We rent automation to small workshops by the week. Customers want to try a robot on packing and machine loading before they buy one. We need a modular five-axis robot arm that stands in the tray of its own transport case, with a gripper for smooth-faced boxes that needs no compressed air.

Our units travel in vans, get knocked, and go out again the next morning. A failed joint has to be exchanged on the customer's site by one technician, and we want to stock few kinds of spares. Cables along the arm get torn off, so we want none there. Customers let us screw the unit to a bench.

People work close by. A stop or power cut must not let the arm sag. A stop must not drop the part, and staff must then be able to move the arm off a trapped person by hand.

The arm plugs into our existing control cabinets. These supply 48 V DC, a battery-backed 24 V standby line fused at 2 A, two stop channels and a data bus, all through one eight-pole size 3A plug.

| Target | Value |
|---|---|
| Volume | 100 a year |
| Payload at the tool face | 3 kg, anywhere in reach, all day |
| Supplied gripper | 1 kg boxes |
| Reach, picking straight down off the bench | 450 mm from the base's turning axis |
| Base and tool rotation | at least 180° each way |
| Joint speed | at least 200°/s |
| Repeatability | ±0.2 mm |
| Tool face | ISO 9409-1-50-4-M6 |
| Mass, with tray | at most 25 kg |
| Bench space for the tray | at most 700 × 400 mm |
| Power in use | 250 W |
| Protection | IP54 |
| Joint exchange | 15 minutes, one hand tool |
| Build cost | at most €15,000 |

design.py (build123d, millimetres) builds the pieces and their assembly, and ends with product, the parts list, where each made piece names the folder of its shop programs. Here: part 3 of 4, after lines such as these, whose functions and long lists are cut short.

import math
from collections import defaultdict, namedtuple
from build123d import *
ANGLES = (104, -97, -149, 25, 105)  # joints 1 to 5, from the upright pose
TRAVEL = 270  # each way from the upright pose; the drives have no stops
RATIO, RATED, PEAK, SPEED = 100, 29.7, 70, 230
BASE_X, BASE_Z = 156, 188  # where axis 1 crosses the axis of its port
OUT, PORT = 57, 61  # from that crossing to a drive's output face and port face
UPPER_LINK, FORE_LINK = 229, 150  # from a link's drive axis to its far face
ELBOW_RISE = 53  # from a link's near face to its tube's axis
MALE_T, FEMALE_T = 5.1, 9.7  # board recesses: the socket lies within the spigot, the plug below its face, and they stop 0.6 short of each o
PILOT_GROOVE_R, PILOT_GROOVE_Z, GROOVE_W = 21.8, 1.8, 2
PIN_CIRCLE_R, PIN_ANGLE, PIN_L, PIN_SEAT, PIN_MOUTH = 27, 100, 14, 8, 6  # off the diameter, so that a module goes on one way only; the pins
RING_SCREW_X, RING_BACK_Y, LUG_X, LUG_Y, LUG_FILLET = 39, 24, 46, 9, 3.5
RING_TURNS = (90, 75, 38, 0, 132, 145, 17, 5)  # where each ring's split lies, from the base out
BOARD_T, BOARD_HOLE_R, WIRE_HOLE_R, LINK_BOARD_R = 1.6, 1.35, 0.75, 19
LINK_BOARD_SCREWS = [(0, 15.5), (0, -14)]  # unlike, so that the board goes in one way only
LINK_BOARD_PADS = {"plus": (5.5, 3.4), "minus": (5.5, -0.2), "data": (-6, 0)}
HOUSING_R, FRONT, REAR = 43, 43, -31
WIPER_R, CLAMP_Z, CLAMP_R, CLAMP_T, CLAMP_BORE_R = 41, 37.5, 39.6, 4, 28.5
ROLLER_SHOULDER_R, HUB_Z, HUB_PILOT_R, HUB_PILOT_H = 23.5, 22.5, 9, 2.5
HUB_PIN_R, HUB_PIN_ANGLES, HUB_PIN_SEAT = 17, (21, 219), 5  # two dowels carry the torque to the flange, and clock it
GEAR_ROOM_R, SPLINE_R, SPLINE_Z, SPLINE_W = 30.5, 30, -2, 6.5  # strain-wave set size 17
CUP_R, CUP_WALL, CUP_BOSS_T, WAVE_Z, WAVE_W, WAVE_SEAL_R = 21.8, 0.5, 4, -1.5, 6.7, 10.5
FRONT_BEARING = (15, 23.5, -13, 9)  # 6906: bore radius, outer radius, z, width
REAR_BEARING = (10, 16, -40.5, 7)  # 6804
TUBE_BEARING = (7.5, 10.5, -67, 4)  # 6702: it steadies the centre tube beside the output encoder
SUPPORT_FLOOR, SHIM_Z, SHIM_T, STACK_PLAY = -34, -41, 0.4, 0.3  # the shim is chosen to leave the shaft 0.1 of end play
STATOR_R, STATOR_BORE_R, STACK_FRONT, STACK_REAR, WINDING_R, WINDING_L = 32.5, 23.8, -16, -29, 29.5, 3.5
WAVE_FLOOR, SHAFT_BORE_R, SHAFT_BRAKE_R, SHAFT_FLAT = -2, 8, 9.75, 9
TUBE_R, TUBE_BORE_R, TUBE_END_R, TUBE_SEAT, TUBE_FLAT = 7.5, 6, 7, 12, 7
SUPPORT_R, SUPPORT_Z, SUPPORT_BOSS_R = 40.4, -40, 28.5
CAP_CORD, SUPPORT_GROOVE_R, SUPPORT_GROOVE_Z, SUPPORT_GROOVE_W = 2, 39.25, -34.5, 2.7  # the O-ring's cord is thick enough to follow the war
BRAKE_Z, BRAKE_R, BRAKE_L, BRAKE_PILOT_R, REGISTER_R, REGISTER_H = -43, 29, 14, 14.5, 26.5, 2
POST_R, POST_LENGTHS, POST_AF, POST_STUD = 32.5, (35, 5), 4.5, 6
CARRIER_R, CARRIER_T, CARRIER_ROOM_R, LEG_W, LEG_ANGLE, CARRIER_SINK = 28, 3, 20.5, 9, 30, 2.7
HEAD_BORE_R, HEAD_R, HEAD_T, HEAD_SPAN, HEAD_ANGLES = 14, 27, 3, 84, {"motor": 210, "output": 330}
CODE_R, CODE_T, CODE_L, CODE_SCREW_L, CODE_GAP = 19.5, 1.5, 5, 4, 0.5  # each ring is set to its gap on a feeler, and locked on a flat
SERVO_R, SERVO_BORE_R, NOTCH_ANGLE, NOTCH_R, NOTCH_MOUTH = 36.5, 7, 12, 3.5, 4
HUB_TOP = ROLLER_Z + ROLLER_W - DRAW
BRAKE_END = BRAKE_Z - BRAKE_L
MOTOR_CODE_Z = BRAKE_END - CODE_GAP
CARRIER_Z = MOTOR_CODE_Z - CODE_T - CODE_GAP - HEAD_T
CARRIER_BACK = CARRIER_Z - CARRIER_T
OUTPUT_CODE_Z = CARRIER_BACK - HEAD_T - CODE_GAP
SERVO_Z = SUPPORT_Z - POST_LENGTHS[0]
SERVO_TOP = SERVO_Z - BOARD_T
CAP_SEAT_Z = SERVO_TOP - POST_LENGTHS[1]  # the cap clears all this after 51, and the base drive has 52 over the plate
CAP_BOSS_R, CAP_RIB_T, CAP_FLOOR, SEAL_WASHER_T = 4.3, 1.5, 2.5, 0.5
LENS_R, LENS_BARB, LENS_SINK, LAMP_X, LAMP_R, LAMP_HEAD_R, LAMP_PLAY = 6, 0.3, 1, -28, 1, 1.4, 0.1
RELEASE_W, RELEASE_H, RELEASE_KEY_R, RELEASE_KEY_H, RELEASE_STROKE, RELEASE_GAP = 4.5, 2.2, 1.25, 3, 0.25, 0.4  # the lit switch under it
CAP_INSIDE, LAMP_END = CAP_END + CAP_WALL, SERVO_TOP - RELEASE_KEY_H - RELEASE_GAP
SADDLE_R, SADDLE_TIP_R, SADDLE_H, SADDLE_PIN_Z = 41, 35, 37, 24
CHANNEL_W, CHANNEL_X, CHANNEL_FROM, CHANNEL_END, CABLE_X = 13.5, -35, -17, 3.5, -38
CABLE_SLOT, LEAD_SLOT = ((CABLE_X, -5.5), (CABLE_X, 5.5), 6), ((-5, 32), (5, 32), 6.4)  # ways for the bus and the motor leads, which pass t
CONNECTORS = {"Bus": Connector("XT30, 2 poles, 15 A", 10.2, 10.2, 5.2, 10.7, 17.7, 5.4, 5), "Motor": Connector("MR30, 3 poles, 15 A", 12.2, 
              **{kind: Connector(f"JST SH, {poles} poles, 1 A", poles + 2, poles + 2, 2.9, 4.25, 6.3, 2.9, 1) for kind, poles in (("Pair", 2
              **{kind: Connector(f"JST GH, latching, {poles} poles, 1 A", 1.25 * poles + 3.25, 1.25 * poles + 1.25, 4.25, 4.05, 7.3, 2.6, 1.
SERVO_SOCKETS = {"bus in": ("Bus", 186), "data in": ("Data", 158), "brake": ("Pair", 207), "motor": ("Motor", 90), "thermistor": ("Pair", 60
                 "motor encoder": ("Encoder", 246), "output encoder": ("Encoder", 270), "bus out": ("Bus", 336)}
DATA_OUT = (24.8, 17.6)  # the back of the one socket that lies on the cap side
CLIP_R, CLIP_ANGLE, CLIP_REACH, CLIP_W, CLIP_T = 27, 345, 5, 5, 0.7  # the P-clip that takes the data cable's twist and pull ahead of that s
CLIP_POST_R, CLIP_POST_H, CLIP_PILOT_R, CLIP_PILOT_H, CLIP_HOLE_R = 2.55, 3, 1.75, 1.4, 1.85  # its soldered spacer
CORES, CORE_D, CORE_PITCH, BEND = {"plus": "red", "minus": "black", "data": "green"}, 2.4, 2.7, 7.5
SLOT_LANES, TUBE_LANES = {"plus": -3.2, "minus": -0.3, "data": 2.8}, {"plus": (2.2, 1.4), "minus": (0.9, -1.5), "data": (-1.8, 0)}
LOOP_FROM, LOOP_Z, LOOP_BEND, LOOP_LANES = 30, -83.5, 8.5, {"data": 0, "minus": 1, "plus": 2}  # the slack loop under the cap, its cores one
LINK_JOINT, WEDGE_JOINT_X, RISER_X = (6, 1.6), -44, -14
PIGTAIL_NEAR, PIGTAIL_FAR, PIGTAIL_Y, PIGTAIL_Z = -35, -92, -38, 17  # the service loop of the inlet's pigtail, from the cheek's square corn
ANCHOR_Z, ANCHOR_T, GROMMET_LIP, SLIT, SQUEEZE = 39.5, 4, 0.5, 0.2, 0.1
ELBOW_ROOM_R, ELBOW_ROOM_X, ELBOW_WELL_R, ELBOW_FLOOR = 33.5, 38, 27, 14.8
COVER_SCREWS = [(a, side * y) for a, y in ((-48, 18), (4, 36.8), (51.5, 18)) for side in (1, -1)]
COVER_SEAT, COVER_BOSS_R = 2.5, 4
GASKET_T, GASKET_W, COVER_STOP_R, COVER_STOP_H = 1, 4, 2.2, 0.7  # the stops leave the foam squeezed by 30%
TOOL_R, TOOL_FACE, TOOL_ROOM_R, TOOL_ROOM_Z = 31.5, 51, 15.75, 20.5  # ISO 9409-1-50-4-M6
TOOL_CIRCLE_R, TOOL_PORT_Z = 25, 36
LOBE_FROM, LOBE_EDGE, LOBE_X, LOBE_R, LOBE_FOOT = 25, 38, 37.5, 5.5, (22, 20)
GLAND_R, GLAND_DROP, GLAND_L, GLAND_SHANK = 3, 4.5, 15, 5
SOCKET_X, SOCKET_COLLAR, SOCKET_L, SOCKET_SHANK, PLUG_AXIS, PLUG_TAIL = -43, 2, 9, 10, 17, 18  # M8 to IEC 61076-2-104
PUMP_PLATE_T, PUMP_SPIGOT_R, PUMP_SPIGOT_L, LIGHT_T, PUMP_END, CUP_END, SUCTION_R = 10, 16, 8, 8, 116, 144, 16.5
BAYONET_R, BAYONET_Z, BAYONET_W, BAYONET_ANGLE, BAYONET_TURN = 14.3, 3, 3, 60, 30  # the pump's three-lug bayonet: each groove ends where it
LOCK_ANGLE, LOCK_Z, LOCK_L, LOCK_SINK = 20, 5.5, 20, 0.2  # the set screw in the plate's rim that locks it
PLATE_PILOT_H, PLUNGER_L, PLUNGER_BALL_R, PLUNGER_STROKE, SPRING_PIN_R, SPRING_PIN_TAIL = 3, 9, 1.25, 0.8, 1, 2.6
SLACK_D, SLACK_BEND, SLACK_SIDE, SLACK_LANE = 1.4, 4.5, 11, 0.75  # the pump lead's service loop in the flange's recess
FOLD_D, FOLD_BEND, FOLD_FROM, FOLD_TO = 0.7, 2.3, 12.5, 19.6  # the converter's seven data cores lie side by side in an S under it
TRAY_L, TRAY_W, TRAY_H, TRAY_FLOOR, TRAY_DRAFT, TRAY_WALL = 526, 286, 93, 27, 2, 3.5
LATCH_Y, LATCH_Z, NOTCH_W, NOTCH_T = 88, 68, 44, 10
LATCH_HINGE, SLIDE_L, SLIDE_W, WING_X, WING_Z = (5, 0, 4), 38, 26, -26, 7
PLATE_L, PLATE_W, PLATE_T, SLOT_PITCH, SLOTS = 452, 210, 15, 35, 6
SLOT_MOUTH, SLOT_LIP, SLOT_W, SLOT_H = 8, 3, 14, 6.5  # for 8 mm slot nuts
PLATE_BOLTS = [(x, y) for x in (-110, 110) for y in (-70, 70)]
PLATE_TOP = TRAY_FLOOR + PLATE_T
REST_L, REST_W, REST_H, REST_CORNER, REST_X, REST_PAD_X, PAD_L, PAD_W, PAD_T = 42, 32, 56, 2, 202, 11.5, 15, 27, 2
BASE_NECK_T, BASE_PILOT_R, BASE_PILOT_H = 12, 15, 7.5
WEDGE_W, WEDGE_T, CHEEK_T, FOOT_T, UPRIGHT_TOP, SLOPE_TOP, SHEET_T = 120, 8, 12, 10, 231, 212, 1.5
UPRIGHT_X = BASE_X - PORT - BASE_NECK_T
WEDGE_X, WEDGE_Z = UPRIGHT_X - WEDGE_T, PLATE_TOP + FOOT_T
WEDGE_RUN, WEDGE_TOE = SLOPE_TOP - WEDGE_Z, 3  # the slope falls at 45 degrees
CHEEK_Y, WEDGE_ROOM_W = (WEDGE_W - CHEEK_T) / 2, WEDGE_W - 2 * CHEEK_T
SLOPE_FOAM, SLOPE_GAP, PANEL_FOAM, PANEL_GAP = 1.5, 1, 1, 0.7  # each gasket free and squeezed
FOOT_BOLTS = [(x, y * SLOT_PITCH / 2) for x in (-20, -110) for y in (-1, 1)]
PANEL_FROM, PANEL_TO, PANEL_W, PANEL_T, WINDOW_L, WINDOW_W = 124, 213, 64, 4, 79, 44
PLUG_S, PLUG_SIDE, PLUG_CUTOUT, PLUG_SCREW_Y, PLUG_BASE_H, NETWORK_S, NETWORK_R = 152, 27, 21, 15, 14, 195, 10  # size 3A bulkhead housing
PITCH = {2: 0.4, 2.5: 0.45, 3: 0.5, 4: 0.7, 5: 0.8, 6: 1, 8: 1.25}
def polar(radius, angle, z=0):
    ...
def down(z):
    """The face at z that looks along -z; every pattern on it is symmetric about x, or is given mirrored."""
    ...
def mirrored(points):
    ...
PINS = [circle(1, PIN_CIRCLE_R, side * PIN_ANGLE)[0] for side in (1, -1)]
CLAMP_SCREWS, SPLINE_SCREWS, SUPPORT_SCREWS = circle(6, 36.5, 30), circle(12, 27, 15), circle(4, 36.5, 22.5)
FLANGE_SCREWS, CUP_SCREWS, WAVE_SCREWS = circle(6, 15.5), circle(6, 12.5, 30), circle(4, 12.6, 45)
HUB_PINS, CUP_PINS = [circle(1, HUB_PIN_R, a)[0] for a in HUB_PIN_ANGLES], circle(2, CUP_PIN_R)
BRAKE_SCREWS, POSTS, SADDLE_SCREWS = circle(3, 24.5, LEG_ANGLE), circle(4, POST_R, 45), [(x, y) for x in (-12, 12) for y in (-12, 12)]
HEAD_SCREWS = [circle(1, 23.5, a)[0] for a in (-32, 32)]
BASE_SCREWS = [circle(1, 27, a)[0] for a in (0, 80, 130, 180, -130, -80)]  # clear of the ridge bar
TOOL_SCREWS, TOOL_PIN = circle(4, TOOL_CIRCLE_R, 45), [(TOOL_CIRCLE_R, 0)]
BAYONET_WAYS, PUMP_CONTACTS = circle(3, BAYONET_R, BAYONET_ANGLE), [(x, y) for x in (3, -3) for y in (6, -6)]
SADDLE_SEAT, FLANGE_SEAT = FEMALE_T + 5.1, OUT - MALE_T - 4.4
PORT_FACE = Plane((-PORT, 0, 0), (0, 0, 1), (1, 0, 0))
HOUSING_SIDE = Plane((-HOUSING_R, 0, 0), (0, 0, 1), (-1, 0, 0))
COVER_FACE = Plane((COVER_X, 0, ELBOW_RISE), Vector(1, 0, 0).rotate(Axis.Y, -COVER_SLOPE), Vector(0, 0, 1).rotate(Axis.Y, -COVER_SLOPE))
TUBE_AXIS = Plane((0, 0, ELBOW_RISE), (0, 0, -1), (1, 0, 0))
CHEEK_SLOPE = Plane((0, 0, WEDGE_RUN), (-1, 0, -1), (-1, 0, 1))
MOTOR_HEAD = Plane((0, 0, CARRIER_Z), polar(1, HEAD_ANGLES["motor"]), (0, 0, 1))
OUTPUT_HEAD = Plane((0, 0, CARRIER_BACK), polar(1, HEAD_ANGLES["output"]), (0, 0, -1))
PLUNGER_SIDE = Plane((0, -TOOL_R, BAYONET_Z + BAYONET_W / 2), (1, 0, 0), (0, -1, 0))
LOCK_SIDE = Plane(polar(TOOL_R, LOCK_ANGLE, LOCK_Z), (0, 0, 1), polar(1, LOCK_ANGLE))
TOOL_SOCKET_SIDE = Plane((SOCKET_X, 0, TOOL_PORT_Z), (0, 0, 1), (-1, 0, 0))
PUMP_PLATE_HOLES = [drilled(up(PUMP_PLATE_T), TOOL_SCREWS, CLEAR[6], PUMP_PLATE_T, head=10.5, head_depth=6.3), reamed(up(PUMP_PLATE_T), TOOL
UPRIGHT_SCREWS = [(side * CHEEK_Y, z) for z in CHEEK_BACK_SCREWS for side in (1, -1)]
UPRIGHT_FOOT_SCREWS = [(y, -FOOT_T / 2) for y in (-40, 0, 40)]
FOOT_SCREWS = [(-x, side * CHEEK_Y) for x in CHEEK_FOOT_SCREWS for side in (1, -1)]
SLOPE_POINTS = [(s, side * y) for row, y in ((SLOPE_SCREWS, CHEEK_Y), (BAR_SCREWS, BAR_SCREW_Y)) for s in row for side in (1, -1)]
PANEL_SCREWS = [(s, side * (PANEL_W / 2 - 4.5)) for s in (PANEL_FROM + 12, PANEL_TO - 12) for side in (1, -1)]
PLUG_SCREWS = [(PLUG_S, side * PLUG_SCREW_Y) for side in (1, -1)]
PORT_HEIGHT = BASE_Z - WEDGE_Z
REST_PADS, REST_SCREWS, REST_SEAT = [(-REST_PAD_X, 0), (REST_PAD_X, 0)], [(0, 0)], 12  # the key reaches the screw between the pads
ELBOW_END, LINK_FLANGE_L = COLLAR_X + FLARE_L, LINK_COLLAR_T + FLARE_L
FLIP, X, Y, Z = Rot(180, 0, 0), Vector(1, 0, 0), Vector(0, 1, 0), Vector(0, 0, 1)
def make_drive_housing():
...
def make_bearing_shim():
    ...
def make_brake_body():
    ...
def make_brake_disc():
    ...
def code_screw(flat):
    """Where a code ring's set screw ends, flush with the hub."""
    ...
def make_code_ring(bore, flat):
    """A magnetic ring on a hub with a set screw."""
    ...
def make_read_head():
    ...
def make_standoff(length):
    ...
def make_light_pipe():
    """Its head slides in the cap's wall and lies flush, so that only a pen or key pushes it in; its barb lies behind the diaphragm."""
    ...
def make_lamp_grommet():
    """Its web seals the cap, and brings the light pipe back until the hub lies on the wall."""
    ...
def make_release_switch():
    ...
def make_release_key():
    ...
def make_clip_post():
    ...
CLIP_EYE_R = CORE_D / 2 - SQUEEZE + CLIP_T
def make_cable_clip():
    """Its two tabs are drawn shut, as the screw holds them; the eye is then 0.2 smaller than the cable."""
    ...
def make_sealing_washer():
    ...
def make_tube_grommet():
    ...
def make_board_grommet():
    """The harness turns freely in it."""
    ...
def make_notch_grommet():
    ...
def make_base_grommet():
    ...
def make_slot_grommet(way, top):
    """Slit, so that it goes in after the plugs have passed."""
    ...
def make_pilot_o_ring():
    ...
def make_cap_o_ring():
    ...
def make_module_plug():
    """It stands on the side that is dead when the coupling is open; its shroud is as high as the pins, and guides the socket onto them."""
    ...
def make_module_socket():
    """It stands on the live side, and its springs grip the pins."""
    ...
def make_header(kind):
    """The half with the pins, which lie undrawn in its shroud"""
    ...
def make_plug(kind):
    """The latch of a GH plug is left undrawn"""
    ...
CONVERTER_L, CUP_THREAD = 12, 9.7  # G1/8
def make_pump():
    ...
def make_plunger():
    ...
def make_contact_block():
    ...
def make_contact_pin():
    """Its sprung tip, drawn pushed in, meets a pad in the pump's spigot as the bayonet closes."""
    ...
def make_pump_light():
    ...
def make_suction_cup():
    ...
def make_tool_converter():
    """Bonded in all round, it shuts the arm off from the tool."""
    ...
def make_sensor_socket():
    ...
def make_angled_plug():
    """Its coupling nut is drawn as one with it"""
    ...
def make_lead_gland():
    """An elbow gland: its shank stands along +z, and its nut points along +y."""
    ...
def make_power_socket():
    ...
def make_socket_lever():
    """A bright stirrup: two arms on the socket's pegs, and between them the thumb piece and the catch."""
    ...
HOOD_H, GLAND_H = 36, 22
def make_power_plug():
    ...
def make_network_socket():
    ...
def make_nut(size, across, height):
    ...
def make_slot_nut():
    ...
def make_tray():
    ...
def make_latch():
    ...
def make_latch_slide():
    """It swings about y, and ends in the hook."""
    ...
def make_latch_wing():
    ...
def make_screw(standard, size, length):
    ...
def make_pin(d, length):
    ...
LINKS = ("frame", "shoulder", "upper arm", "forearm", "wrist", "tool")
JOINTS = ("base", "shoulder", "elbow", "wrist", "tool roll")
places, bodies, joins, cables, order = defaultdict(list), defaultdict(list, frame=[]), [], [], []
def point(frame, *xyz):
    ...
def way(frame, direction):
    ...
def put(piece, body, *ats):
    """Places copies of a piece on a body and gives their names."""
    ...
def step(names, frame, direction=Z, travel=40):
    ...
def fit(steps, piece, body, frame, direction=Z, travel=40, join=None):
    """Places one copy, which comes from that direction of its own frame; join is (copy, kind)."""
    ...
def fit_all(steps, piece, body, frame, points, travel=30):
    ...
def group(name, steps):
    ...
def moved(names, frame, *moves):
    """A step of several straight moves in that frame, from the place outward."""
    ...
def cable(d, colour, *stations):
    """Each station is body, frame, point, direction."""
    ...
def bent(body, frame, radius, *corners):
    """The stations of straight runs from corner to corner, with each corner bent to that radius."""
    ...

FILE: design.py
def wound(body, frame, centre, radius, start, end):
    """The stations of a level arc between two angles."""
    count = math.ceil((end - start) / 45)
    return [(body, frame, centre + polar(radius, a), polar(1, a + 90)) for a in (start + (end - start) * k / count for k in range(count + 1))]


POLES = {"plus": CONNECTORS["Bus"].pitch / 2, "minus": -CONNECTORS["Bus"].pitch / 2}
DATA_H = CONNECTORS["Data"].mated


def lead_end(core, male, face=0):
    """Where a core meets the interface board of a coupling face: the power cores its pads, the data cable its plug."""
    (x, y), plug = LINK_BOARD_PADS[core], DATA_H * (core == "data")
    return Vector(x, y, face - MALE_T - plug) if male else Vector(-x, y, face + FEMALE_T + plug)


def fit_bus_joint(steps, body, seat, direction, travel):
    """The pair of plugs in which two pigtails meet; the header lies toward the tool."""
    aside = []
    header = fit(aside, "Bus header", body, seat)
    fit(aside, "Bus plug", body, seat, travel=10, join=(header, "press"))
    steps.append(step(group(header.lower(), aside), seat, direction, travel))
    return header


RING_WAYS = {0: ([(0, 40, 0)], 20), 2: ([(0, 50, 0), (130, 0, 0)], 100)}  # the two rings near the wedge: the way of their halves, the room for their screws


def fit_interface(steps, body, face, male, clipped=()):
    """The board in a coupling face, with its socket or plug, and on its back the data cable's. Its leads are threaded as it goes in; what is clipped round them goes in with it."""
    seat, aside = face * (Pos(0, 0, -MALE_T) if male else Pos(0, 0, FEMALE_T) * Rot(0, 180, 0)), []
    board = fit(aside, "Interface board", body, seat)
    fit(aside, "Module socket" if male else "Module plug", body, seat * Pos(0, 0, BOARD_T), join=(board, "solder"))
    back = seat * Pos(*LINK_BOARD_PADS["data"]) * FLIP * Rot(0, 0, 90)
    header = fit(aside, "Data header", body, back, travel=10, join=(board, "solder"))
    fit(aside, "Data plug", body, back, travel=10, join=(header, "press"))
    steps.append(step([*group(board.lower(), aside), *clipped], seat))
    fit_all(steps, "Screw M2.5x6", body, seat * Pos(0, 0, BOARD_T), LINK_BOARD_SCREWS)


def fit_male_end(steps, body, face, flange, clipped=()):
    """Pins, seal and board of a male face."""
    for pin in fit_all(steps, "Pin 4x14", body, face * Pos(0, 0, -PIN_SEAT), PINS):
        joins.append([pin, flange, "press"])
    fit(steps, "Pilot O-ring", body, face * Pos(0, 0, PILOT_GROOVE_Z), travel=15)
    fit_interface(steps, body, face, True, clipped)


def couple(module, body, face, ring, flanges):
    """Sets a module on a male face and closes the ring over both rims."""
    order.append(step(module, face, Z, 20))
    moves, screw_way = RING_WAYS.get(ring, ([(0, 110, 0)], 100))
    seats = [face * Rot(0, 0, RING_TURNS[ring] + half) for half in (0, 180)]
    for seat in seats:
        half, = put("Clamp half", body, seat)
        order.append(moved([half], seat, *moves))
        joins.extend([half, flange, "clamp"] for flange in flanges)
    for seat in seats:
        fit(order, "Screw M4x16", body, seat * Pos(RING_SCREW_X, LUG_Y, 0) * Rot(-90, 0, 0), travel=screw_way)


drives, joints, couples, stops, followers, bends = [], [], [], [], [], []
SOCKET_SEATS = {name: Rot(0, 0, angle) * Pos(POST_R, 0, SERVO_Z) * Rot(0, 0, 90) for name, (_, angle) in SERVO_SOCKETS.items()}
DATA_OUT_SEAT = Location(Plane((*DATA_OUT, SERVO_TOP - CONNECTORS["Data"].width / 2), X, -Y))
CLIP_SEAT = Rot(0, 0, CLIP_ANGLE) * Pos(CLIP_R, 0, SERVO_TOP - CLIP_POST_H) * FLIP
LOOP_REACH = BEND + CORE_PITCH
LOOP_R = math.hypot(LOOP_REACH, LOOP_BEND) + LOOP_BEND
LOOP_JOIN, LOOP_TO = LOOP_FROM + math.degrees(math.atan2(LOOP_BEND, LOOP_REACH)), 360 + NOTCH_ANGLE - math.degrees(math.acos(LOOP_R / POST_R))


def plug_back(name, x=0):
    """Where a lead enters its plug on the servo board."""
    return (SOCKET_SEATS[name] * Pos(x, 0, CONNECTORS[SERVO_SOCKETS[name][0]].mated)).position


def at_height(place, z):
    return Vector(place.X, place.Y, z)


def fit_servo_board(steps, body, key_body, case):
    """The board with its sockets and its posts. Gives its release switch, and the steps that wait until all leads are threaded: their plugs, the board's
    grommets and the clip. The live half of each bus pair is the one without pins."""
    aside, later = [], []
    board = fit(aside, "Servo board", body, case * Pos(0, 0, SERVO_Z) * FLIP)
    for name, (kind, _) in SERVO_SOCKETS.items():
        seat, size, live = case * SOCKET_SEATS[name], CONNECTORS[kind], name == "bus out"
        at = seat * Pos(0, 0, size.mated) * Rot(0, 180, 0) if live else seat
        halves = put(f"{kind} header", body, at) + put(f"{kind} plug", body, at)
        fixed, free = halves[::-1] if live else halves
        aside.append(step([fixed], seat, Z, 20))
        later.append(moved([free], seat, (0, 0, size.nose + 1), (0, -30, 0)))
        joins.extend([[fixed, board, "solder"], [free, fixed, "press"]])
    seat = case * DATA_OUT_SEAT
    header = fit(aside, "Side header", body, seat, -Y, 15, (board, "solder"))
    later.append(moved(plug := put("Data plug", body, seat), seat, (0, 0, 4), (0, -20, 0)))
    joins.append([*plug, header, "press"])
    seat, clip = case * Pos(LAMP_X, 0, SERVO_TOP) * FLIP, case * CLIP_SEAT
    switch = put("Release switch", body, seat) + put("Release key", key_body, seat)
    aside.append(step(switch, seat, Z, 15))
    joins.append([switch[0], board, "solder"])
    fit(aside, "Clip post", body, clip * Pos(0, 0, -CLIP_POST_H), Z, 15, (board, "solder"))
    steps.append(step(group(board.lower(), aside), case, -Z))
    fit_all(steps, "Standoff 5", body, case * Pos(0, 0, SERVO_TOP) * FLIP, POSTS)
    fit(later, "Board grommet", body, case * Pos(0, 0, SERVO_TOP) * FLIP, Z, 15, (board, "press"))
    fit(later, "Notch grommet", body, case * Pos(polar(POST_R, NOTCH_ANGLE, SERVO_TOP)) * Rot(0, 0, LOOP_TO + 90) * FLIP, Z, 15, (board, "press"))
    fit(later, "Cable clip", body, clip, Z, 15)
    fit(later, "Screw M2.5x6", body, clip * Pos(0, 0, 2 * CLIP_T), Z, 30)
    return switch, later


def lay_harness(fixed, moving, case, out, angle):
    """Both pigtails and data cables come finished, and go in plug first; the slit grommets follow. The data cable and the small leads have several cores
    each, and are drawn as one"""
    lane_x, twist = FEMALE_T - PORT + DATA_H + BEND, (angle - LOOP_FROM) % 360 - 180
    for core, colour in CORES.items():
        # From the port, under the saddle and through the motor support
        start, lane = PORT_FACE.from_local_coords(lead_end(core, False)), SLOT_LANES[core]
        end = plug_back("bus in", POLES[core]) if core in POLES else plug_back("data in")
        cable(CORE_D, colour, *bent(fixed, case, BEND, start, (lane_x, start.Y, start.Z), (lane_x, lane, start.Z - 13), (CABLE_X, lane, REAR + 3), (CABLE_X, lane, BRAKE_Z),
                                    end + 3 * Z, end))

        # From the output face, where the tube grommet grips it, loose through the centre tube and three quarters round under the cap. It is laid in at
        # mid-travel; the fine-stranded PTFE cores share the turn over 0.3 m, and the loop feeds the length that their twist takes. The twist ends at the notch
        # grommet for the power cores and at the clip for the data cable, so that none of it reaches a plug.
        start, lane, tier = lead_end(core, True, OUT), Vector(*TUBE_LANES[core]), LOOP_LANES[core]
        level, aside = LOOP_Z - tier * CORE_PITCH, (1 - tier) * CORE_PITCH
        run = [(moving, out, start, -Z), (moving, out, at_height(start, ANCHOR_Z), -Z), (moving, out, at_height(lane, ANCHOR_Z - 17), -Z),
               *((fixed, case, at_height(lane.rotate(Axis.Z, angle - twist * k / 3), z), -Z) for k, z in enumerate((WAVE_FLOOR, REAR, BRAKE_END), 1)),
               *bent(fixed, case, BEND + tier * CORE_PITCH, polar(aside, LOOP_FROM, SERVO_Z), polar(aside, LOOP_FROM, level), polar(LOOP_REACH, LOOP_FROM, level)),
               *wound(fixed, case, polar(LOOP_REACH, LOOP_FROM, level) + polar(LOOP_BEND, LOOP_FROM + 90), LOOP_BEND, LOOP_FROM - 90, LOOP_JOIN),
               *wound(fixed, case, level * Z, LOOP_R, LOOP_JOIN, LOOP_TO if core in POLES else CLIP_ANGLE - 50)]
        if core in POLES:
            notch, end = polar(POST_R, NOTCH_ANGLE) + polar((tier - 1.5) * CORE_PITCH, LOOP_TO + 90), plug_back("bus out", -POLES[core])
            turn = (at_height(end, 0) - notch).length / 2
            run += bent(fixed, case, BEND + (tier - 1) * CORE_PITCH, polar(LOOP_R, LOOP_TO, level), at_height(notch, level), at_height(notch, SERVO_Z))
            run += bent(fixed, case, turn, at_height(notch, SERVO_Z), at_height(notch, end.Z + turn), end + turn * Z, end)
        else:
            run += [(fixed, case * CLIP_SEAT, (-CLIP_REACH, side * CLIP_W / 2, CLIP_EYE_R), -Y) for side in (1, -1)]
            run.append((fixed, case * DATA_OUT_SEAT, (0, 0, DATA_H), -Z))
        cable(CORE_D, colour, *run)

    winding, behind = STACK_REAR - WINDING_L + 1, SUPPORT_FLOOR - 0.4
    for x in (k * CONNECTORS["Motor"].pitch for k in (-1, 0, 1)):  # three phases of 1 mm2
        cable(2.2, "orange", *bent(fixed, case, BEND, (x, math.sqrt(WINDING_R ** 2 - x ** 2), winding), (x, POST_R, behind), plug_back("motor", -x)))
    x, y, end = LEAD_SLOT[1][0] + 1.3, LEAD_SLOT[1][1], plug_back("thermistor")
    cable(1.2, "white", *bent(fixed, case, 5, (x, math.sqrt(WINDING_R ** 2 - x ** 2), winding), (x, y, behind), (x, y, BRAKE_Z), end + 4 * Z, end))
    end = plug_back("brake")
    cable(1.6, "blue", *bent(fixed, case, 6, polar(BRAKE_R, SERVO_SOCKETS["brake"][1], BRAKE_Z - 4), at_height(end, BRAKE_Z - 7), end))
    end, z = plug_back("motor encoder"), CARRIER_Z + HEAD_T / 2
    cable(1.4, "grey", *bent(fixed, case, 5, polar(HEAD_R, SERVO_SOCKETS["motor encoder"][1], z), at_height(end, z), end))
    end, z, side = plug_back("output encoder"), CARRIER_BACK - HEAD_T / 2, HEAD_ANGLES["output"] - HEAD_SPAN / 2 + 6
    cable(1.4, "grey", *bent(fixed, case, 5, polar(HEAD_R, side, z), polar(POST_R, side, z), polar(POST_R, side, z + 12), at_height(end, z + 12), end))


def build_drive(k, face):
    """Drive k with its port on that face; gives its group, its saddle, its output flange and its output face."""
    fixed, moving, rotor, name = LINKS[k], LINKS[k + 1], f"{JOINTS[k]} rotor", JOINTS[k]
    button, contact = f"{name} release", f"{name} release key"
    case = face * Location(PORT_FACE).inverse()
    out, steps = case * Rot(0, 0, ANGLES[k]), []

    def level(z, frame=case, flipped=False):
        return frame * Pos(0, 0, z) * (FLIP if flipped else Pos())

    def fit_code_ring(piece, body, seat, flat):
        fit(steps, piece, body, seat, Z, 30)
        fit(steps, "Set screw M2.5x4", body, seat * Location(code_screw(flat)), Z, 40)

    # Gear and output: both splines go in first, round and free to find their teeth
    housing = fit(steps, "Drive housing", fixed, case)
    stator = fit(steps, "Stator", fixed, case, -Z, join=(housing, "glue"))
    fit(steps, "Circular spline", fixed, case, Z, 60)
    fit_all(steps, "Screw M3x16", fixed, level(SPLINE_Z + SPLINE_W), SPLINE_SCREWS, 60)
    aside = []
    hub = fit(aside, "Output hub", moving, out)
    joins.extend([pin, hub, "press"] for pin in fit_all(aside, "Pin 3x10", moving, level(HUB_Z + HUB_PIN_SEAT, out, True), CUP_PINS))
    fit(aside, "Centre tube", moving, out, -Z, 20, (hub, "press"))
    joins.extend([pin, hub, "press"] for pin in fit_all(aside, "Pin 3x10", moving, level(HUB_TOP - HUB_PIN_SEAT, out), HUB_PINS))
    cup = fit(aside, "Flexspline", moving, out, -Z, 110)
    fit_all(aside, "Screw M5x12", moving, level(HUB_Z - CUP_BOSS_T, out, True), CUP_SCREWS)
    aside.append(step(put("Output bearing inner", moving, out) + put("Output bearing outer", fixed, case), case))
    steps.append(step(group(f"{name} output", aside), case, Z, 130))
    fit(steps, "Bearing clamp", fixed, case)
    fit_all(steps, "Screw M3x10", fixed, level(CLAMP_Z + CLAMP_T), CLAMP_SCREWS)
    fit(steps, "Wiper ring", fixed, case, join=(housing, "press"))
    flange = fit(steps, "Output flange", moving, out)
    fit_all(steps, "Screw M4x20", moving, level(FLANGE_SEAT, out), FLANGE_SCREWS)

    # Motor: the shaft brings the wave generator in from the rear, and is turned as it enters the cup
    aside = []
    shaft = fit(aside, "Motor shaft", rotor, case)
    magnets = fit(aside, "Rotor", rotor, case, join=(shaft, "glue"))
    fit(aside, "Rotor clamp", rotor, case)
    for side, bearing, direction in (("Front", FRONT_BEARING, Z), ("Rear", REAR_BEARING, -Z)):
        rings = put(f"{side} bearing inner", rotor, level(bearing[2])) + put(f"{side} bearing outer", fixed, level(bearing[2]))
        aside.append(step(rings, case, direction))
        joins.append([rings[0], shaft, "press"])
    wave = fit(aside, "Wave generator", rotor, case)
    fit(aside, "Tube seal", rotor, case, Z, 20, (wave, "press"))
    fit_all(aside, "Screw M2.5x12", rotor, level(WAVE_Z + WAVE_W), WAVE_SCREWS)
    steps.append(step(group(f"{name} shaft", aside), case, -Z, 95))
    fit(steps, "Bearing shim", fixed, case, -Z)
    support = fit(steps, "Motor support", fixed, case, -Z, 55, (housing, "glue"))  # screwed down on a film of flange sealant
    fit_all(steps, "Screw M3x16", fixed, level(SUPPORT_Z, flipped=True), mirrored(SUPPORT_SCREWS))
    fit(steps, "Lead grommet", fixed, case, -Z, 20, (support, "press"))  # the stator's two plugs have passed the bare slot as the support went on

    # Port: the board's leads go plug first through the saddle and the bare slot, and only then does the slot get its grommet
    fit(steps, "Pin 4x10", fixed, case * Location(HOUSING_SIDE) * Pos(SADDLE_PIN_Z, 0, -5), join=(housing, "press"))
    saddle = fit(steps, "Port saddle", fixed, face, -Z, join=(housing, "glue"))  # screwed down on a film of flange sealant
    fit_all(steps, "Screw M5x14", fixed, face * Location(down(SADDLE_SEAT)), SADDLE_SCREWS)
    fit_interface(steps, fixed, face, False)
    fit(steps, "Slot grommet", fixed, case, -Z, 20, (support, "press"))

    # Brake, encoders and servo board: all of it comes off again with keys and a spanner
    steps.append(step(put("Brake body", fixed, case) + put("Brake disc", rotor, case), case, -Z))
    fit_code_ring("Motor code ring", rotor, level(MOTOR_CODE_Z, flipped=True), SHAFT_FLAT)
    aside = []
    carrier = fit(aside, "Encoder carrier", fixed, case)
    rings = put("Tube bearing inner", moving, level(TUBE_BEARING[2])) + put("Tube bearing outer", fixed, level(TUBE_BEARING[2]))
    aside.append(step(rings, case))
    joins.append([rings[1], carrier, "glue"])  # against its shoulder, with a retaining compound for 150 C
    for seat in (case * Location(MOTOR_HEAD), case * Location(OUTPUT_HEAD)):
        fit(aside, "Read head", fixed, seat)
        fit_all(aside, "Screw M2x6", fixed, seat * Pos(0, 0, HEAD_T), HEAD_SCREWS)
    steps.append(step(group(f"{name} read heads", aside), case, -Z))
    fit_all(steps, "Screw M2.5x25", fixed, level(CARRIER_BACK + CARRIER_SINK, flipped=True), mirrored(BRAKE_SCREWS), 45)
    fit_code_ring("Output code ring", moving, level(OUTPUT_CODE_Z, out, True), TUBE_FLAT)
    fit_all(steps, "Standoff 35", fixed, level(SUPPORT_Z, flipped=True), POSTS, 45)
    (switch, key), wiring = fit_servo_board(steps, fixed, contact, case)

    # Output face: the board's leads go plug first through the centre tube and the servo board's bore; then all leads are plugged in, and made fast
    anchor = put("Tube grommet", moving, level(ANCHOR_Z, out))
    joins.append([*anchor, flange, "press"])
    fit_male_end(steps, moving, level(OUT, out), flange, anchor)
    steps += wiring

    # Cap
    fit(steps, "Cap O-ring", fixed, level(SUPPORT_GROOVE_Z), -Z, 60)
    aside = []
    cap = fit(aside, "Rear cap", fixed, case)
    fit(aside, "Status lens", fixed, case, Z, 70, (cap, "snap"))
    diaphragm = fit(aside, "Lamp grommet", fixed, case * Pos(LAMP_X, 0, 0), Z, 70, (cap, "press"))
    pipe = fit(aside, "Light pipe", button, case * Pos(LAMP_X, 0, 0), -Z, 20)
    steps.append(step(group(f"{name} cap", aside), case, -Z, 70))
    fit_all(steps, "Sealing washer", fixed, level(CAP_SEAT_Z - CAP_FLOOR, flipped=True), POSTS)
    fit_all(steps, "Screw M2.5x6", fixed, level(CAP_SEAT_Z - CAP_FLOOR - SEAL_WASHER_T, flipped=True), POSTS)
    lay_harness(fixed, moving, case, out, ANGLES[k])

    axis = {"type": "hinge", "on": fixed, "at": point(case, 0, 0, OUT), "axis": way(case, Z)}
    # The servo board keeps the joint's angle, whole turns included, in its FRAM; the brake holds it there while the power is off.
    # Within this range the controller bars the poses in which links meet each other or the tray
    joints.append({"name": name, "moves": moving, **axis, "range": [-TRAVEL - ANGLES[k], TRAVEL - ANGLES[k]]})
    joints.append({"name": rotor, "moves": rotor, **axis})
    couples.append({"follows": rotor, "drive": name, "ratio": -RATIO, "between": [wave, cup], "unit": True})  # the set's teeth and oval are left undrawn
    # The kit has this one drive for all five joints, so load and speed are limited with reach. The controller reads each module's mass from its memory, and
    # slows or refuses a path on which a joint would pass its rated torque as the r.m.s. of 10 s, or couldn't stop within 20 degrees at its peak torque. The
    # servo board enforces the first from its shunts and the thermistor, and then sets the brake, which holds 100 Nm. For the shoulder, with the arm straight:
    #   load      held for good out to      held level, 609 mm out      for this share of the time      and moved there at most at
    #   none      465 mm                    39 Nm                       58%                             160 degrees a second
    #   1.5 kg    375 mm                    48 Nm                       38%                             125 degrees a second
    #   3 kg      315 mm                    57 Nm                       27%                             85 degrees a second
    drives.append({"joint": name, "by": [stator, magnets], "rated": RATED, "peak": PEAK, "speed": SPEED, "brake": True})

    # The brake's release: the light pipe takes up its gap, and then pushes the switch's key to its floor
    push = {"type": "slide", "on": fixed, "at": point(case, LAMP_X, 0, LAMP_END), "axis": way(case, Z)}
    joints.append({"name": button, "moves": button, **push, "range": [0, RELEASE_GAP + RELEASE_STROKE], "holds_by": [diaphragm, pipe]})
    joints.append({"name": contact, "moves": contact, **push, "range": [0, RELEASE_STROKE]})
    stops.extend([{"joint": button, "at": RELEASE_GAP + RELEASE_STROKE, "between": [pipe, key]}, {"joint": contact, "at": RELEASE_STROKE, "between": [key, switch]}])
    followers.append({"joint": contact, "between": [key, pipe], "toward": -1})
    bends.append([diaphragm, pipe])
    return group(f"{name} drive", steps), saddle, flange, level(OUT, out)


def build_link(body, face, length, tube_piece):
    """An angled link on that face; gives its group, its elbow, its far flange and its far face."""
    steps, axis = [], face * Location(TUBE_AXIS)
    end, lid = axis * Pos(0, 0, length), face * Location(COVER_FACE) * Pos(0, 0, COVER_STOP_H)
    elbow = fit(steps, "Elbow", body, face)
    tube = fit(steps, tube_piece, body, axis * Pos(0, 0, ELBOW_END), join=(elbow, "glue"))
    flange = fit(steps, "Link flange", body, end, join=(tube, "glue"))  # both joints cure in a jig that clocks the two faces by their pin holes
    fit_male_end(steps, body, end, flange)
    fit_interface(steps, body, face, False)
    joint = axis * Location(Plane((*LINK_JOINT, ELBOW_ROOM_X - 4), Y, -Z))  # the pigtails of both boards meet under the cover
    fit_bus_joint(steps, body, joint, Z, 80)
    fit(steps, "Elbow gasket", body, face * Location(COVER_FACE))
    fit(steps, "Elbow cover", body, lid)
    fit_all(steps, "Screw M2.5x8", body, lid * Pos(0, 0, COVER_SEAT), COVER_SCREWS)
    for core, x in POLES.items():
        start = lead_end(core, False)
        cable(CORE_D, CORES[core], (body, face, start, Z), (body, face, at_height(start, ELBOW_RISE / 2), Z), (body, joint, (x, 0, CONNECTORS["Bus"].mated), -Z))
        cable(CORE_D, CORES[core], (body, joint, (x, 0, 0), -Z), (body, end, lead_end(core, True), Z))
    cable(CORE_D, CORES["data"], (body, face, lead_end("data", False), Z), (body, face, (8, -7, ELBOW_RISE - 18), (0.3, -0.2, 1)), (body, axis, (-6, -7, ELBOW_ROOM_X), Z),
          (body, end, lead_end("data", True), Z))
    return group(f"{body} link", steps), elbow, flange, end


def build_base():
    """Tray, slotted plate and wedge; gives the base flange and its face."""
    world, deck, corner = Pos(), Pos(0, 0, PLATE_TOP), Pos(WEDGE_X, 0, WEDGE_Z)
    case = put("Case tray", "frame", world)
    for turn, side in ((0, 1), (0, -1), (180, 1), (180, -1)):
        seat = Rot(0, 0, turn) * Location(Plane((TRAY_L / 2 - NOTCH_T, side * LATCH_Y, LATCH_Z), -Z, X))
        swing = 90 if turn else 0
        slide = seat * Pos(LATCH_HINGE) * Rot(0, swing, 0)
        case += put("Latch", "frame", seat) + put("Latch slide", "frame", slide) + put("Latch wing", "frame", slide * Pos(WING_X, 0, WING_Z) * Rot(0, -swing, 0))
    order.append(step(case, world))
    rests = [deck * Pos(side * REST_X, SLOT_YS[-1], 0) * Rot(0, 0, 90 + side * 90) for side in (-1, 1)]
    aside = []
    fit(aside, "Slotted plate", "frame", Pos(0, 0, TRAY_FLOOR))
    nuts = [(WEDGE_X + x, y) for x, y in FOOT_BOLTS] + [(rest.position.X + x, rest.position.Y) for rest in rests for x, _ in REST_SCREWS]
    for x, y in sorted(nuts):
        fit(aside, "Slot nut", "frame", deck * Pos(x, y, -SLOT_LIP), X, PLATE_L / 2 - x + 15)
    order.append(step(group("plate", aside), world, Z, 90))
    fit_all(order, "Countersunk screw M8x25", "frame", deck, PLATE_BOLTS)
    for rest in rests:
        block = fit(order, "Rest block", "frame", rest, travel=70)
        fit_all(order, "Screw M6x20", "frame", rest * Pos(0, 0, REST_SEAT), REST_SCREWS, 70)
        joins.extend([pad, block, "glue"] for pad in fit_all(order, "Rest pad", "frame", rest * Pos(0, 0, REST_H), REST_PADS))

    aside, wall = [], Location(Plane((UPRIGHT_X, 0, WEDGE_Z), Y, X))
    face = Pos(BASE_X, 0, BASE_Z) * Location(PORT_FACE)
    upright = fit(aside, "Upright", "frame", wall)
    flange = fit(aside, "Base flange", "frame", face)
    fit_all(aside, "Countersunk screw M5x16", "frame", face * Location(down(-BASE_NECK_T - WEDGE_T)), BASE_SCREWS)
    fit_male_end(aside, "frame", face, flange)
    fit(aside, "Base grommet", "frame", face, -Z, 20, (flange, "press"))  # from behind, once the board's leads are through
    foot = fit(aside, "Foot", "frame", corner, -X)
    fit_all(aside, "Countersunk screw M4x16", "frame", wall, UPRIGHT_FOOT_SCREWS)
    cheeks = [fit(aside, "Cheek", "frame", corner * Pos(0, side * CHEEK_Y, 0), side * Y) for side in (1, -1)]
    fit_all(aside, "Countersunk screw M4x16", "frame", wall, UPRIGHT_SCREWS)
    fit_all(aside, "Countersunk screw M4x20", "frame", corner * Location(down(-FOOT_T)), FOOT_SCREWS)
    for seat, under in ((Plane((WEDGE_TOE - WEDGE_RUN, 0, 0), X, -Y), foot), (Plane((0, 0, WEDGE_RUN - WEDGE_TOE), -Z, Y), upright)):
        bar = fit(aside, "Wedge bar", "frame", corner * Location(seat), Y)
        joins.extend([bar, other, "glue"] for other in (under, *cheeks))
    order.append(step(group("wedge", aside), world, Z, 70))
    fit_all(order, "Screw M6x18", "frame", corner, FOOT_BOLTS)

    joint = corner * Location(Plane((WEDGE_JOINT_X, 0, CONNECTORS["Bus"].width / 2), -Y, -X))  # the inlet's pigtail meets the board's on an adhesive pad
    joins.append([fit_bus_joint(order, "frame", joint, Y, 150), foot, "glue"])
    fit(order, "Slope gasket", "frame", corner * Location(CHEEK_SLOPE))

    aside, slope = [], corner * Location(CHEEK_SLOPE) * Pos(0, 0, SLOPE_GAP)
    panel = slope * Pos(0, 0, SHEET_T + PANEL_GAP + PANEL_T)
    plug = panel * Pos(PLUG_S, 0, 0)
    fit(aside, "Connector panel", "frame", panel * Pos(0, 0, -PANEL_T))
    lever, = put("Socket lever", "frame", plug)
    aside.append(step([*put("Power socket", "frame", plug), lever], plug))  # the leads' crimped contacts click into it from behind as the slope is closed
    fit_all(aside, "Button screw M3x10", "frame", panel * Pos(0, 0, 3), PLUG_SCREWS)
    fit_all(aside, "Nut M3", "frame", panel * Location(down(-PANEL_T)), PLUG_SCREWS)
    fit(aside, "Network socket", "frame", panel * Pos(NETWORK_S, 0, 0))
    fit(aside, "Network socket nut", "frame", panel * Pos(NETWORK_S, 0, -PANEL_T) * FLIP)
    fit(aside, "Panel gasket", "frame", slope * Pos(0, 0, SHEET_T), -Z)
    fit(aside, "Slope cover", "frame", slope, -Z)
    fit_all(aside, "Button screw M3x10", "frame", panel, PANEL_SCREWS)
    fit_all(aside, "Nut M3", "frame", slope * Location(down(0)), PANEL_SCREWS)
    order.append(step(group("slope", aside), slope))
    fit_all(order, "Button screw M3x8", "frame", slope * Pos(0, 0, SHEET_T), SLOPE_POINTS)
    fit(order, "Power plug", "frame", plug * Pos(0, 0, PLUG_BASE_H), join=(lever, "snap"))  # the socket's lever is swung over its lug

    for core, colour in CORES.items():
        (a, b), board = LINK_BOARD_PADS[core], ("frame", face, lead_end(core, True), Z)
        rise = RISER_X - a / 2
        inlet, riser = ("frame", plug, (a, 1.5 * b, -8), -Z), [(rise, -b, PORT_HEIGHT + a), (0, -b, PORT_HEIGHT + a)]
        if core in POLES:
            x, z = POLES[core], CONNECTORS["Bus"].width / 2
            start, near, far, side = (corner.inverse() * plug * Pos(*inlet[2])).position, PIGTAIL_NEAR - x, PIGTAIL_FAR + x, PIGTAIL_Y + x
            cable(CORE_D, colour, *bent("frame", corner, BEND, start, start + (start.Z - PIGTAIL_Z) * (X - Z), (near, start.Y, PIGTAIL_Z), (near, side, z), (far, side, z), (far, -x, z),
                                        (WEDGE_JOINT_X - CONNECTORS["Bus"].mated, -x, z)))
            cable(CORE_D, colour, *bent("frame", corner, BEND, (WEDGE_JOINT_X, -x, z), (rise, -x, z), *riser), board)
        else:
            cable(CORE_D, colour, inlet, *bent("frame", corner, BEND, (2 * RISER_X + WEDGE_JOINT_X, 8, 40), (rise, 8, 40), *riser), board)
    cable(CORE_D, CORES["data"], ("frame", panel, (NETWORK_S, 0, -13), -Z), ("frame", panel, (NETWORK_S - 18, -5, -27), (-1, -0.2, 0)), ("frame", plug, (6, -7, -8), Z))  # service port
    cable(11, "black", ("frame", plug, (0, 0, PLUG_BASE_H + HOOD_H + GLAND_H), Z), ("frame", world, (-175, 15, 186), (-1, 0.35, 0.12)), ("frame", world, (-245, 62, 160), (-0.4, 0.8, -0.7)),
          ("frame", world, (-256, 165, 82), (0.05, 1, -0.85)), ("frame", world, (-225, 275, 5.5), (0.5, 1, 0)))
    return flange, face

def build_tool(face):
    steps = []
    flange = fit(steps, "Tool flange", "tool", face)
    fit(steps, "Tool converter", "tool", face, join=(flange, "glue"))  # its leads hang out of the coupling's way, and of the side hole for the socket
    fit_interface(steps, "tool", face, False)
    aside = []
    shroud = fit(aside, "Tool shroud", "tool", face, join=(flange, "glue"))
    side, gland = face * Location(TOOL_SOCKET_SIDE), face * Pos(LOBE_X, 0, LOBE_FROM)
    fit(aside, "Lead gland", "tool", gland, -Z, 30, (shroud, "glue"))  # it and the socket have a threaded shank, set in sealant
    steps.append(step(group("shroud", aside), face, Z, 50))
    fit(steps, "Tool socket", "tool", side, Z, 30, (shroud, "glue"))
    fit(steps, "Angled plug", "tool", side, Z, 20)
    # The converter's data plug reaches out of the coupling face to its board, which then slides down the bare ends of the power leads; these are soldered from the front
    for core in POLES:
        start = lead_end(core, False)
        cable(CORE_D, CORES[core], ("tool", face, start, Z), ("tool", face, at_height(start, TOOL_ROOM_Z), Z))
    start = lead_end("data", False)
    turns = ((0, FOLD_TO), (1, FOLD_TO), (1, FOLD_FROM), (2, FOLD_FROM), (2, TOOL_ROOM_Z))
    cable(FOLD_D, CORES["data"], *bent("tool", face, FOLD_BEND, start, *(at_height(start - 2 * k * FOLD_BEND * X, z) for k, z in turns)))
    # The pump's lead is drawn through gland and side hole by its crimped ends, which are then clicked into their plug. It lies once round the recess, so that the
    # plate lifts 60 off the flange, where the plug is unlatched. Its two signal cores run with the two that are drawn
    end, back = TOOL_FACE - PLATE_PILOT_H - BOARD_T - CONNECTORS["Contact"].mated, SLACK_SIDE / 2
    for colour, hand in (("red", 1), ("black", -1)):
        cable(1.6, colour, *bent("tool", face, 5, (-6, hand, TOOL_ROOM_Z + CONVERTER_L), (-6, hand, TOOL_PORT_Z + 2), (SOCKET_X + SOCKET_SHANK, hand, TOOL_PORT_Z)))
        lane = hand * SLACK_LANE
        far, low = SLACK_SIDE - lane, end - SLACK_BEND - 0.5
        cable(SLACK_D, colour, *bent("tool", face, SLACK_BEND, (LOBE_X, lane, LOBE_FROM + GLAND_SHANK), (LOBE_X, lane, TOOL_PORT_Z), (back - lane, lane, TOOL_PORT_Z),
                                     (back - lane, -far, TOOL_PORT_Z), (-far, -far, end + 1), (-far, far, end), (-lane, far, low), (-lane, 0, low), (-lane, 0, end)))
    cable(2.4, "grey", ("tool", gland, (0, GLAND_L, -GLAND_DROP), Y), ("tool", face, (25, 33, 15), (-1, 0.65, -0.2)), ("tool", face, (-3, 39.5, 12), -X),
          ("tool", face, (-38, 29, 12), (-1, -0.6, -0.1)), ("tool", face, (-55, 12, 6), (-0.5, -1, 0)), ("tool", side, (-PLUG_TAIL, 0, PLUG_AXIS), X))
    return group("tool module", steps), flange


def fit_pump(face):
    seat = face * Pos(0, 0, TOOL_FACE)
    aside = []
    plate = fit(aside, "Pump plate", "tool", seat)
    fit(aside, "Pin 6x10", "tool", seat * Pos(*TOOL_PIN[0], -5), -Z, join=(plate, "press"))
    block = fit(aside, "Contact block", "tool", seat, -Z, join=(plate, "glue"))
    pins, under = fit_all(aside, "Contact pin", "tool", seat, PUMP_CONTACTS), seat * Pos(0, 0, -PLATE_PILOT_H) * FLIP
    board = fit(aside, "Contact board", "tool", under, Z, 20)
    joins.extend(join for pin in pins for join in ([pin, block, "press"], [pin, board, "solder"]))
    header = fit(aside, "Contact header", "tool", under * Pos(0, 0, BOARD_T), Z, 10, (board, "solder"))
    fit(aside, "Contact plug", "tool", under * Pos(0, 0, BOARD_T), Z, 10, (header, "press"))  # on its service loop, with the plate held before the flange
    order.append(step(group("pump plate", aside), seat))
    fit_all(order, "Screw M6x12", "tool", seat * Pos(0, 0, PUMP_PLATE_T - PUMP_PLATE_HOLES[0].head_depth), TOOL_SCREWS)
    pump = put("Vacuum pump", "tool", face) + put("Pump light ring", "tool", face)
    order.append({**step(pump, face), "turn": {"at": point(face, 0, 0, 0), "axis": way(face, Z), "angle": -BAYONET_TURN}})
    fit(order, "Ball plunger", "tool", seat * Location(PLUNGER_SIDE) * Pos(0, 0, PUMP_SPIGOT_R + 0.1 - TOOL_R))  # it keeps the pump at its stop while the lock is out
    fit(order, "Set screw M4x20", "tool", seat * Location(LOCK_SIDE) * Pos(0, 0, -LOCK_SINK))
    fit(order, "Suction cup", "tool", face)


def build_arm():
    male, face = build_base()
    rings = iter(range(len(RING_TURNS)))
    links = {1: (UPPER_LINK, "Upper tube"), 2: (FORE_LINK, "Forearm tube")}
    for k in range(len(JOINTS)):
        module, female, flange, beyond = build_drive(k, face)
        couple(module, LINKS[k], face, next(rings), (male, female))
        male, face = flange, beyond
        if k in links:
            module, female, flange, beyond = build_link(LINKS[k + 1], face, *links[k])
            couple(module, LINKS[k + 1], face, next(rings), (male, female))
            male, face = flange, beyond
    module, female = build_tool(face)
    couple(module, "tool", face, next(rings), (male, female))
    fit_pump(face)
    return face


def copies(piece, shape):
    return [at * shape for at in places[piece]]


def fastener(piece):
    """Standard, size and length of a screw, from its name."""
    kind, _, sizes = piece.rpartition(" M")
    size, length = (float(v) for v in sizes.split("x"))
    return {"Screw": "ISO4762", "Button screw": "ISO7380", "Countersunk screw": "ISO10642", "Set screw": "ISO4026"}[kind], size, length


def screws(piece):
    return copies(piece, make_screw(*fastener(piece)))


def made(folder, material, finish):
    return {"folder": folder, "material": material, "finish": finish}


def bought(name, material, finish, grams, *threads):
    return {"bought": name, "material": material, "finish": finish, "grams": grams, **({"threads": list(threads)} if threads else {})}


def thread(male, d, start, end, at=(0, 0), pitch=None):
    return {"male": male, "d": d, "pitch": pitch or PITCH[d], "from": [*at, start], "to": [*at, end]}


def code_ring(name, grams, flat):
    mouth = code_screw(flat).origin
    return bought(name, "stainless steel 430", "blackened steel", grams,
                  {"male": False, "d": 2.5, "pitch": PITCH[2.5], "from": list(mouth), "to": list(mouth - (CODE_SCREW_L - 0.75) * X)})


if __name__ == "__main__":
    tool_face = build_arm()
    assembly = Compound(children=[
        *copies("Case tray", make_tray()),  # Case tray
        *copies("Latch", make_latch()),  # Latch
        *copies("Latch slide", make_latch_slide()),  # Latch slide
        *copies("Latch wing", make_latch_wing()),  # Latch wing
        *copies("Slotted plate", make_slotted_plate()),  # Slotted plate
        *copies("Slot nut", make_slot_nut()),  # Slot nut
        *copies("Rest block", make_rest_block()),  # Rest block
        *copies("Rest pad", make_rest_pad()),  # Rest pad
        *copies("Upright", make_upright()),  # Upright
        *copies("Base flange", make_base_flange()),  # Base flange
        *copies("Foot", make_foot()),  # Foot
        *copies("Cheek", make_cheek()),  # Cheek
        *copies("Wedge bar", make_wedge_bar()),  # Wedge bar
        *copies("Slope gasket", make_slope_gasket()),  # Slope gasket
        *copies("Panel gasket", make_panel_gasket()),  # Panel gasket
        *copies("Pin 4x14", make_pin(4, PIN_L)),  # Pin 4x14
        *copies("Pilot O-ring", make_pilot_o_ring()),  # Pilot O-ring
        *copies("Interface board", make_interface_board()),  # Interface board
        *copies("Module plug", make_module_plug()),  # Module plug
        *copies("Connector panel", make_connector_panel()),  # Connector panel
        *copies("Power socket", make_power_socket()),  # Power socket
        *copies("Socket lever", make_socket_lever()),  # Socket lever
        *copies("Network socket", make_network_socket()),  # Network socket
        *copies("Network socket nut", make_nut(2 * NETWORK_R, 24, 4)),  # Network socket nut
        *copies("Nut M3", make_nut(3, 5.5, 2.4)),  # Nut M3
        *copies("Slope cover", make_slope_cover()),  # Slope cover
        *copies("Power plug", make_power_plug()),  # Power plug
        *copies("Drive housing", make_drive_housing()),  # Drive housing
        *copies("Stator", make_stator()),  # Stator
        *copies("Motor shaft", make_motor_shaft()),  # Motor shaft
        *copies("Rotor", make_rotor()),  # Rotor
        *copies("Rotor clamp", make_rotor_clamp()),  # Rotor clamp
        *copies("Front bearing inner", make_ball_ring(FRONT_BEARING, False)),  # Front bearing inner
        *copies("Front bearing outer", make_ball_ring(FRONT_BEARING, True)),  # Front bearing outer
        *copies("Rear bearing inner", make_ball_ring(REAR_BEARING, False)),  # Rear bearing inner
        *copies("Rear bearing outer", make_ball_ring(REAR_BEARING, True)),  # Rear bearing outer
        *copies("Bearing shim", make_bearing_shim()),  # Bearing shim
        *copies("Motor support", make_motor_support()),  # Motor support
        *copies("Wave generator", make_wave_generator()),  # Wave generator
        *copies("Tube seal", make_tube_seal()),  # Tube seal
        *copies("Circular spline", make_circular_spline()),  # Circular spline
        *copies("Output hub", make_output_hub()),  # Output hub
        *copies("Centre tube", make_centre_tube()),  # Centre tube
        *copies("Flexspline", make_flexspline()),  # Flexspline
        *copies("Output bearing inner", make_roller_ring(False)),  # Output bearing inner
        *copies("Output bearing outer", make_roller_ring(True)),  # Output bearing outer
        *copies("Bearing clamp", make_bearing_clamp()),  # Bearing clamp
        *copies("Wiper ring", make_wiper_ring()),  # Wiper ring
        *copies("Output flange", make_output_flange()),  # Output flange
        *copies("Brake body", make_brake_body()),  # Brake body
        *copies("Brake disc", make_brake_disc()),  # Brake disc
        *copies("Motor code ring", make_code_ring(SHAFT_BRAKE_R, SHAFT_FLAT)),  # Motor code ring
        *copies("Standoff 35", make_standoff(35)),  # Standoff 35
        *copies("Encoder carrier", make_encoder_carrier()),  # Encoder carrier
        *copies("Read head", make_read_head()),  # Read head
        *copies("Tube bearing inner", make_ball_ring(TUBE_BEARING, False)),  # Tube bearing inner
        *copies("Tube bearing outer", make_ball_ring(TUBE_BEARING, True)),  # Tube bearing outer
        *copies("Output code ring", make_code_ring(TUBE_R, TUBE_FLAT)),  # Output code ring
        *copies("Servo board", make_servo_board()),  # Servo board
        *copies("Slot grommet", make_slot_grommet(CABLE_SLOT, REAR)),  # Slot grommet
        *copies("Lead grommet", make_slot_grommet(LEAD_SLOT, SUPPORT_FLOOR)),  # Lead grommet
        *copies("Base grommet", make_base_grommet()),  # Base grommet
        *copies("Tube grommet", make_tube_grommet()),  # Tube grommet
        *copies("Board grommet", make_board_grommet()),  # Board grommet
        *copies("Notch grommet", make_notch_grommet()),  # Notch grommet
        *copies("Bus header", make_header("Bus")),  # Bus header
        *copies("Bus plug", make_plug("Bus")),  # Bus plug
        *copies("Motor header", make_header("Motor")),  # Motor header
        *copies("Motor plug", make_plug("Motor")),  # Motor plug
        *copies("Pair header", make_header("Pair")),  # Pair header
        *copies("Pair plug", make_plug("Pair")),  # Pair plug
        *copies("Data header", make_header("Data")),  # Data header
        *copies("Data plug", make_plug("Data")),  # Data plug
        *copies("Encoder header", make_header("Encoder")),  # Encoder header
        *copies("Encoder plug", make_plug("Encoder")),  # Encoder plug
        *copies("Side header", make_header("Data")),  # Side header
        *copies("Release switch", make_release_switch()),  # Release switch
        *copies("Release key", make_release_key()),  # Release key
        *copies("Clip post", make_clip_post()),  # Clip post
        *copies("Cable clip", make_cable_clip()),  # Cable clip
        *copies("Standoff 5", make_standoff(5)),  # Standoff 5
        *copies("Pin 3x10", make_pin(3, 10)),  # Pin 3x10
        *copies("Pin 4x10", make_pin(4, 10)),  # Pin 4x10
        *copies("Port saddle", make_port_saddle()),  # Port saddle
        *copies("Module socket", make_module_socket()),  # Module socket
        *copies("Cap O-ring", make_cap_o_ring()),  # Cap O-ring
        *copies("Rear cap", make_rear_cap()),  # Rear cap
        *copies("Status lens", make_status_lens()),  # Status lens
        *copies("Light pipe", make_light_pipe()),  # Light pipe
        *copies("Lamp grommet", make_lamp_grommet()),  # Lamp grommet
        *copies("Sealing washer", make_sealing_washer()),  # Sealing washer
        *copies("Clamp half", make_clamp_half()),  # Clamp half
        *copies("Elbow", make_elbow()),  # Elbow
        *copies("Upper tube", make_upper_tube()),  # Upper tube
        *copies("Link flange", make_link_flange()),  # Link flange
        *copies("Elbow gasket", make_elbow_gasket()),  # Elbow gasket
        *copies("Elbow cover", make_elbow_cover()),  # Elbow cover
        *copies("Forearm tube", make_forearm_tube()),  # Forearm tube
        *copies("Tool flange", make_tool_flange()),  # Tool flange
        *copies("Tool converter", make_tool_converter()),  # Tool converter
        *copies("Tool shroud", make_tool_shroud()),  # Tool shroud
        *copies("Tool socket", make_sensor_socket()),  # Tool socket
        *copies("Angled plug", make_angled_plug()),  # Angled plug
        *copies("Lead gland", make_lead_gland()),  # Lead gland
        *copies("Contact block", make_contact_block()),  # Contact block
        *copies("Contact pin", make_contact_pin()),  # Contact pin
        *copies("Contact board", make_contact_board()),  # Contact board
        *copies("Contact header", make_header("Contact")),  # Contact header
        *copies("Contact plug", make_plug("Contact")),  # Contact plug
        *copies("Ball plunger", make_plunger()),  # Ball plunger
        *copies("Pin 6x10", make_pin(6, 10)),  # Pin 6x10
        *copies("Pump plate", make_pump_plate()),  # Pump plate
        *copies("Vacuum pump", make_pump()),  # Vacuum pump
        *copies("Pump light ring", make_pump_light()),  # Pump light ring
        *copies("Suction cup", make_suction_cup()),  # Suction cup
        *screws("Button screw M3x10"),  # Button screw M3x10
        *screws("Button screw M3x8"),  # Button screw M3x8
        *screws("Countersunk screw M4x16"),  # Countersunk screw M4x16
        *screws("Countersunk screw M4x20"),  # Countersunk screw M4x20
        *screws("Countersunk screw M5x16"),  # Countersunk screw M5x16
        *screws("Countersunk screw M8x25"),  # Countersunk screw M8x25
        *screws("Screw M2.5x12"),  # Screw M2.5x12
        *screws("Screw M2.5x25"),  # Screw M2.5x25
        *screws("Screw M2.5x6"),  # Screw M2.5x6
        *screws("Screw M2.5x8"),  # Screw M2.5x8
        *screws("Screw M2x6"),  # Screw M2x6
        *screws("Screw M3x10"),  # Screw M3x10
        *screws("Screw M3x16"),  # Screw M3x16
        *screws("Screw M4x16"),  # Screw M4x16
        *screws("Screw M4x20"),  # Screw M4x20
        *screws("Screw M5x12"),  # Screw M5x12
        *screws("Screw M5x14"),  # Screw M5x14
        *screws("Screw M6x12"),  # Screw M6x12
        *screws("Screw M6x18"),  # Screw M6x18
        *screws("Screw M6x20"),  # Screw M6x20
        *screws("Set screw M2.5x4"),  # Set screw M2.5x4
        *screws("Set screw M4x20"),  # Set screw M4x20
    ])

    ALLOY, STRONG, STEEL = "aluminium 6061-T6", "aluminium 7075-T6", "bearing steel 100Cr6"
    GREY, TEAL = "#b4b5ba plastic", "#6fd0cc paint"
    MOTOR, GEAR = "frameless servo motor 65 x 13, 48 V 180 W, 0.45 Nm, 1.3 Nm peak, with thermistor", "strain wave reducer set size 17, 100:1, hollow cup"
    BRAKE, ROLLER, BALL = "spring-applied disc brake 58 x 14, 12 V 6 W, 1 Nm", "crossed roller bearing CRBH 4010 UU, 40 x 65 x 10", "ball bearing 6906-2RS, 30 x 47 x 9"
    CASE, PUMP = "rotationally moulded case lid 526 x 286 with four butterfly latches and M8 through inserts", "electric vacuum pump 63 mm, 24 V 7 W, with non-return valve, lockable bayonet and light ring"
    STEADY, CONTACTS = "ball bearing 6702-ZZ, 15 x 21 x 4", "spring contact block 21 mm with four press-in pins, 30 V 2 A"
    RELEASE, INLET = "tactile switch 4.5 x 4.5 x 3 with green LED, 24 V 50 mA, 2.6 N", "industrial bulkhead socket size 3A with spring lever, 8 crimp poles, 60 V 10 A"
    # The tray stands free as a demonstrator: the controller then keeps the centre of mass over its floor, and the arm slow. For the whole reach and speed
    # it is screwed to a bench by its four inserts.
    FOLDED, OVER_PICK, PICK = (0, 0, 0, 0, 0), (-56, 129, 20, -7, 0), (-56, 161, 22, -36, 0)
    OVER_PLACE, PLACE = (-155, 128, 15, -10, -270), (-155, 162, 18, -41, -270)
    product = {
        "name": "Modular five-axis robot arm in its case tray",
        "yearly": 100,
        "pieces": {
            "Drive housing": made("drive_housing", ALLOY, "polished aluminium"),
            "Port saddle": made("port_saddle", ALLOY, "#b4b5ba paint"),
            "Output flange": made("output_flange", STRONG, "aluminium"),
            "Output hub": made("output_hub", STRONG, "aluminium"),
            "Centre tube": made("centre_tube", "stainless steel 304", "stainless steel"),
            "Bearing clamp": made("bearing_clamp", ALLOY, "aluminium"),
            "Motor shaft": made("motor_shaft", "alloy steel 42CrMo4", "steel"),
            "Rotor clamp": made("rotor_clamp", STRONG, "aluminium"),
            "Motor support": made("motor_support", ALLOY, "aluminium"),
            "Encoder carrier": made("encoder_carrier", ALLOY, "aluminium"),
            "Servo board": made("servo_board", "FR4", "green plastic"),
            "Interface board": made("interface_board", "FR4", "green plastic"),
            "Contact board": made("contact_board", "FR4", "green plastic"),
            "Rear cap": made("rear_cap", "PP", GREY),
            "Status lens": made("status_lens", "PC", "#9fd4ff plastic"),
            "Clamp half": made("clamp_half", ALLOY, TEAL),
            "Elbow": made("elbow", ALLOY, "polished aluminium"),
            "Elbow cover": made("elbow_cover", "PP", GREY),
            "Elbow gasket": made("elbow_gasket", "foam", "#8c8d92 foam"),
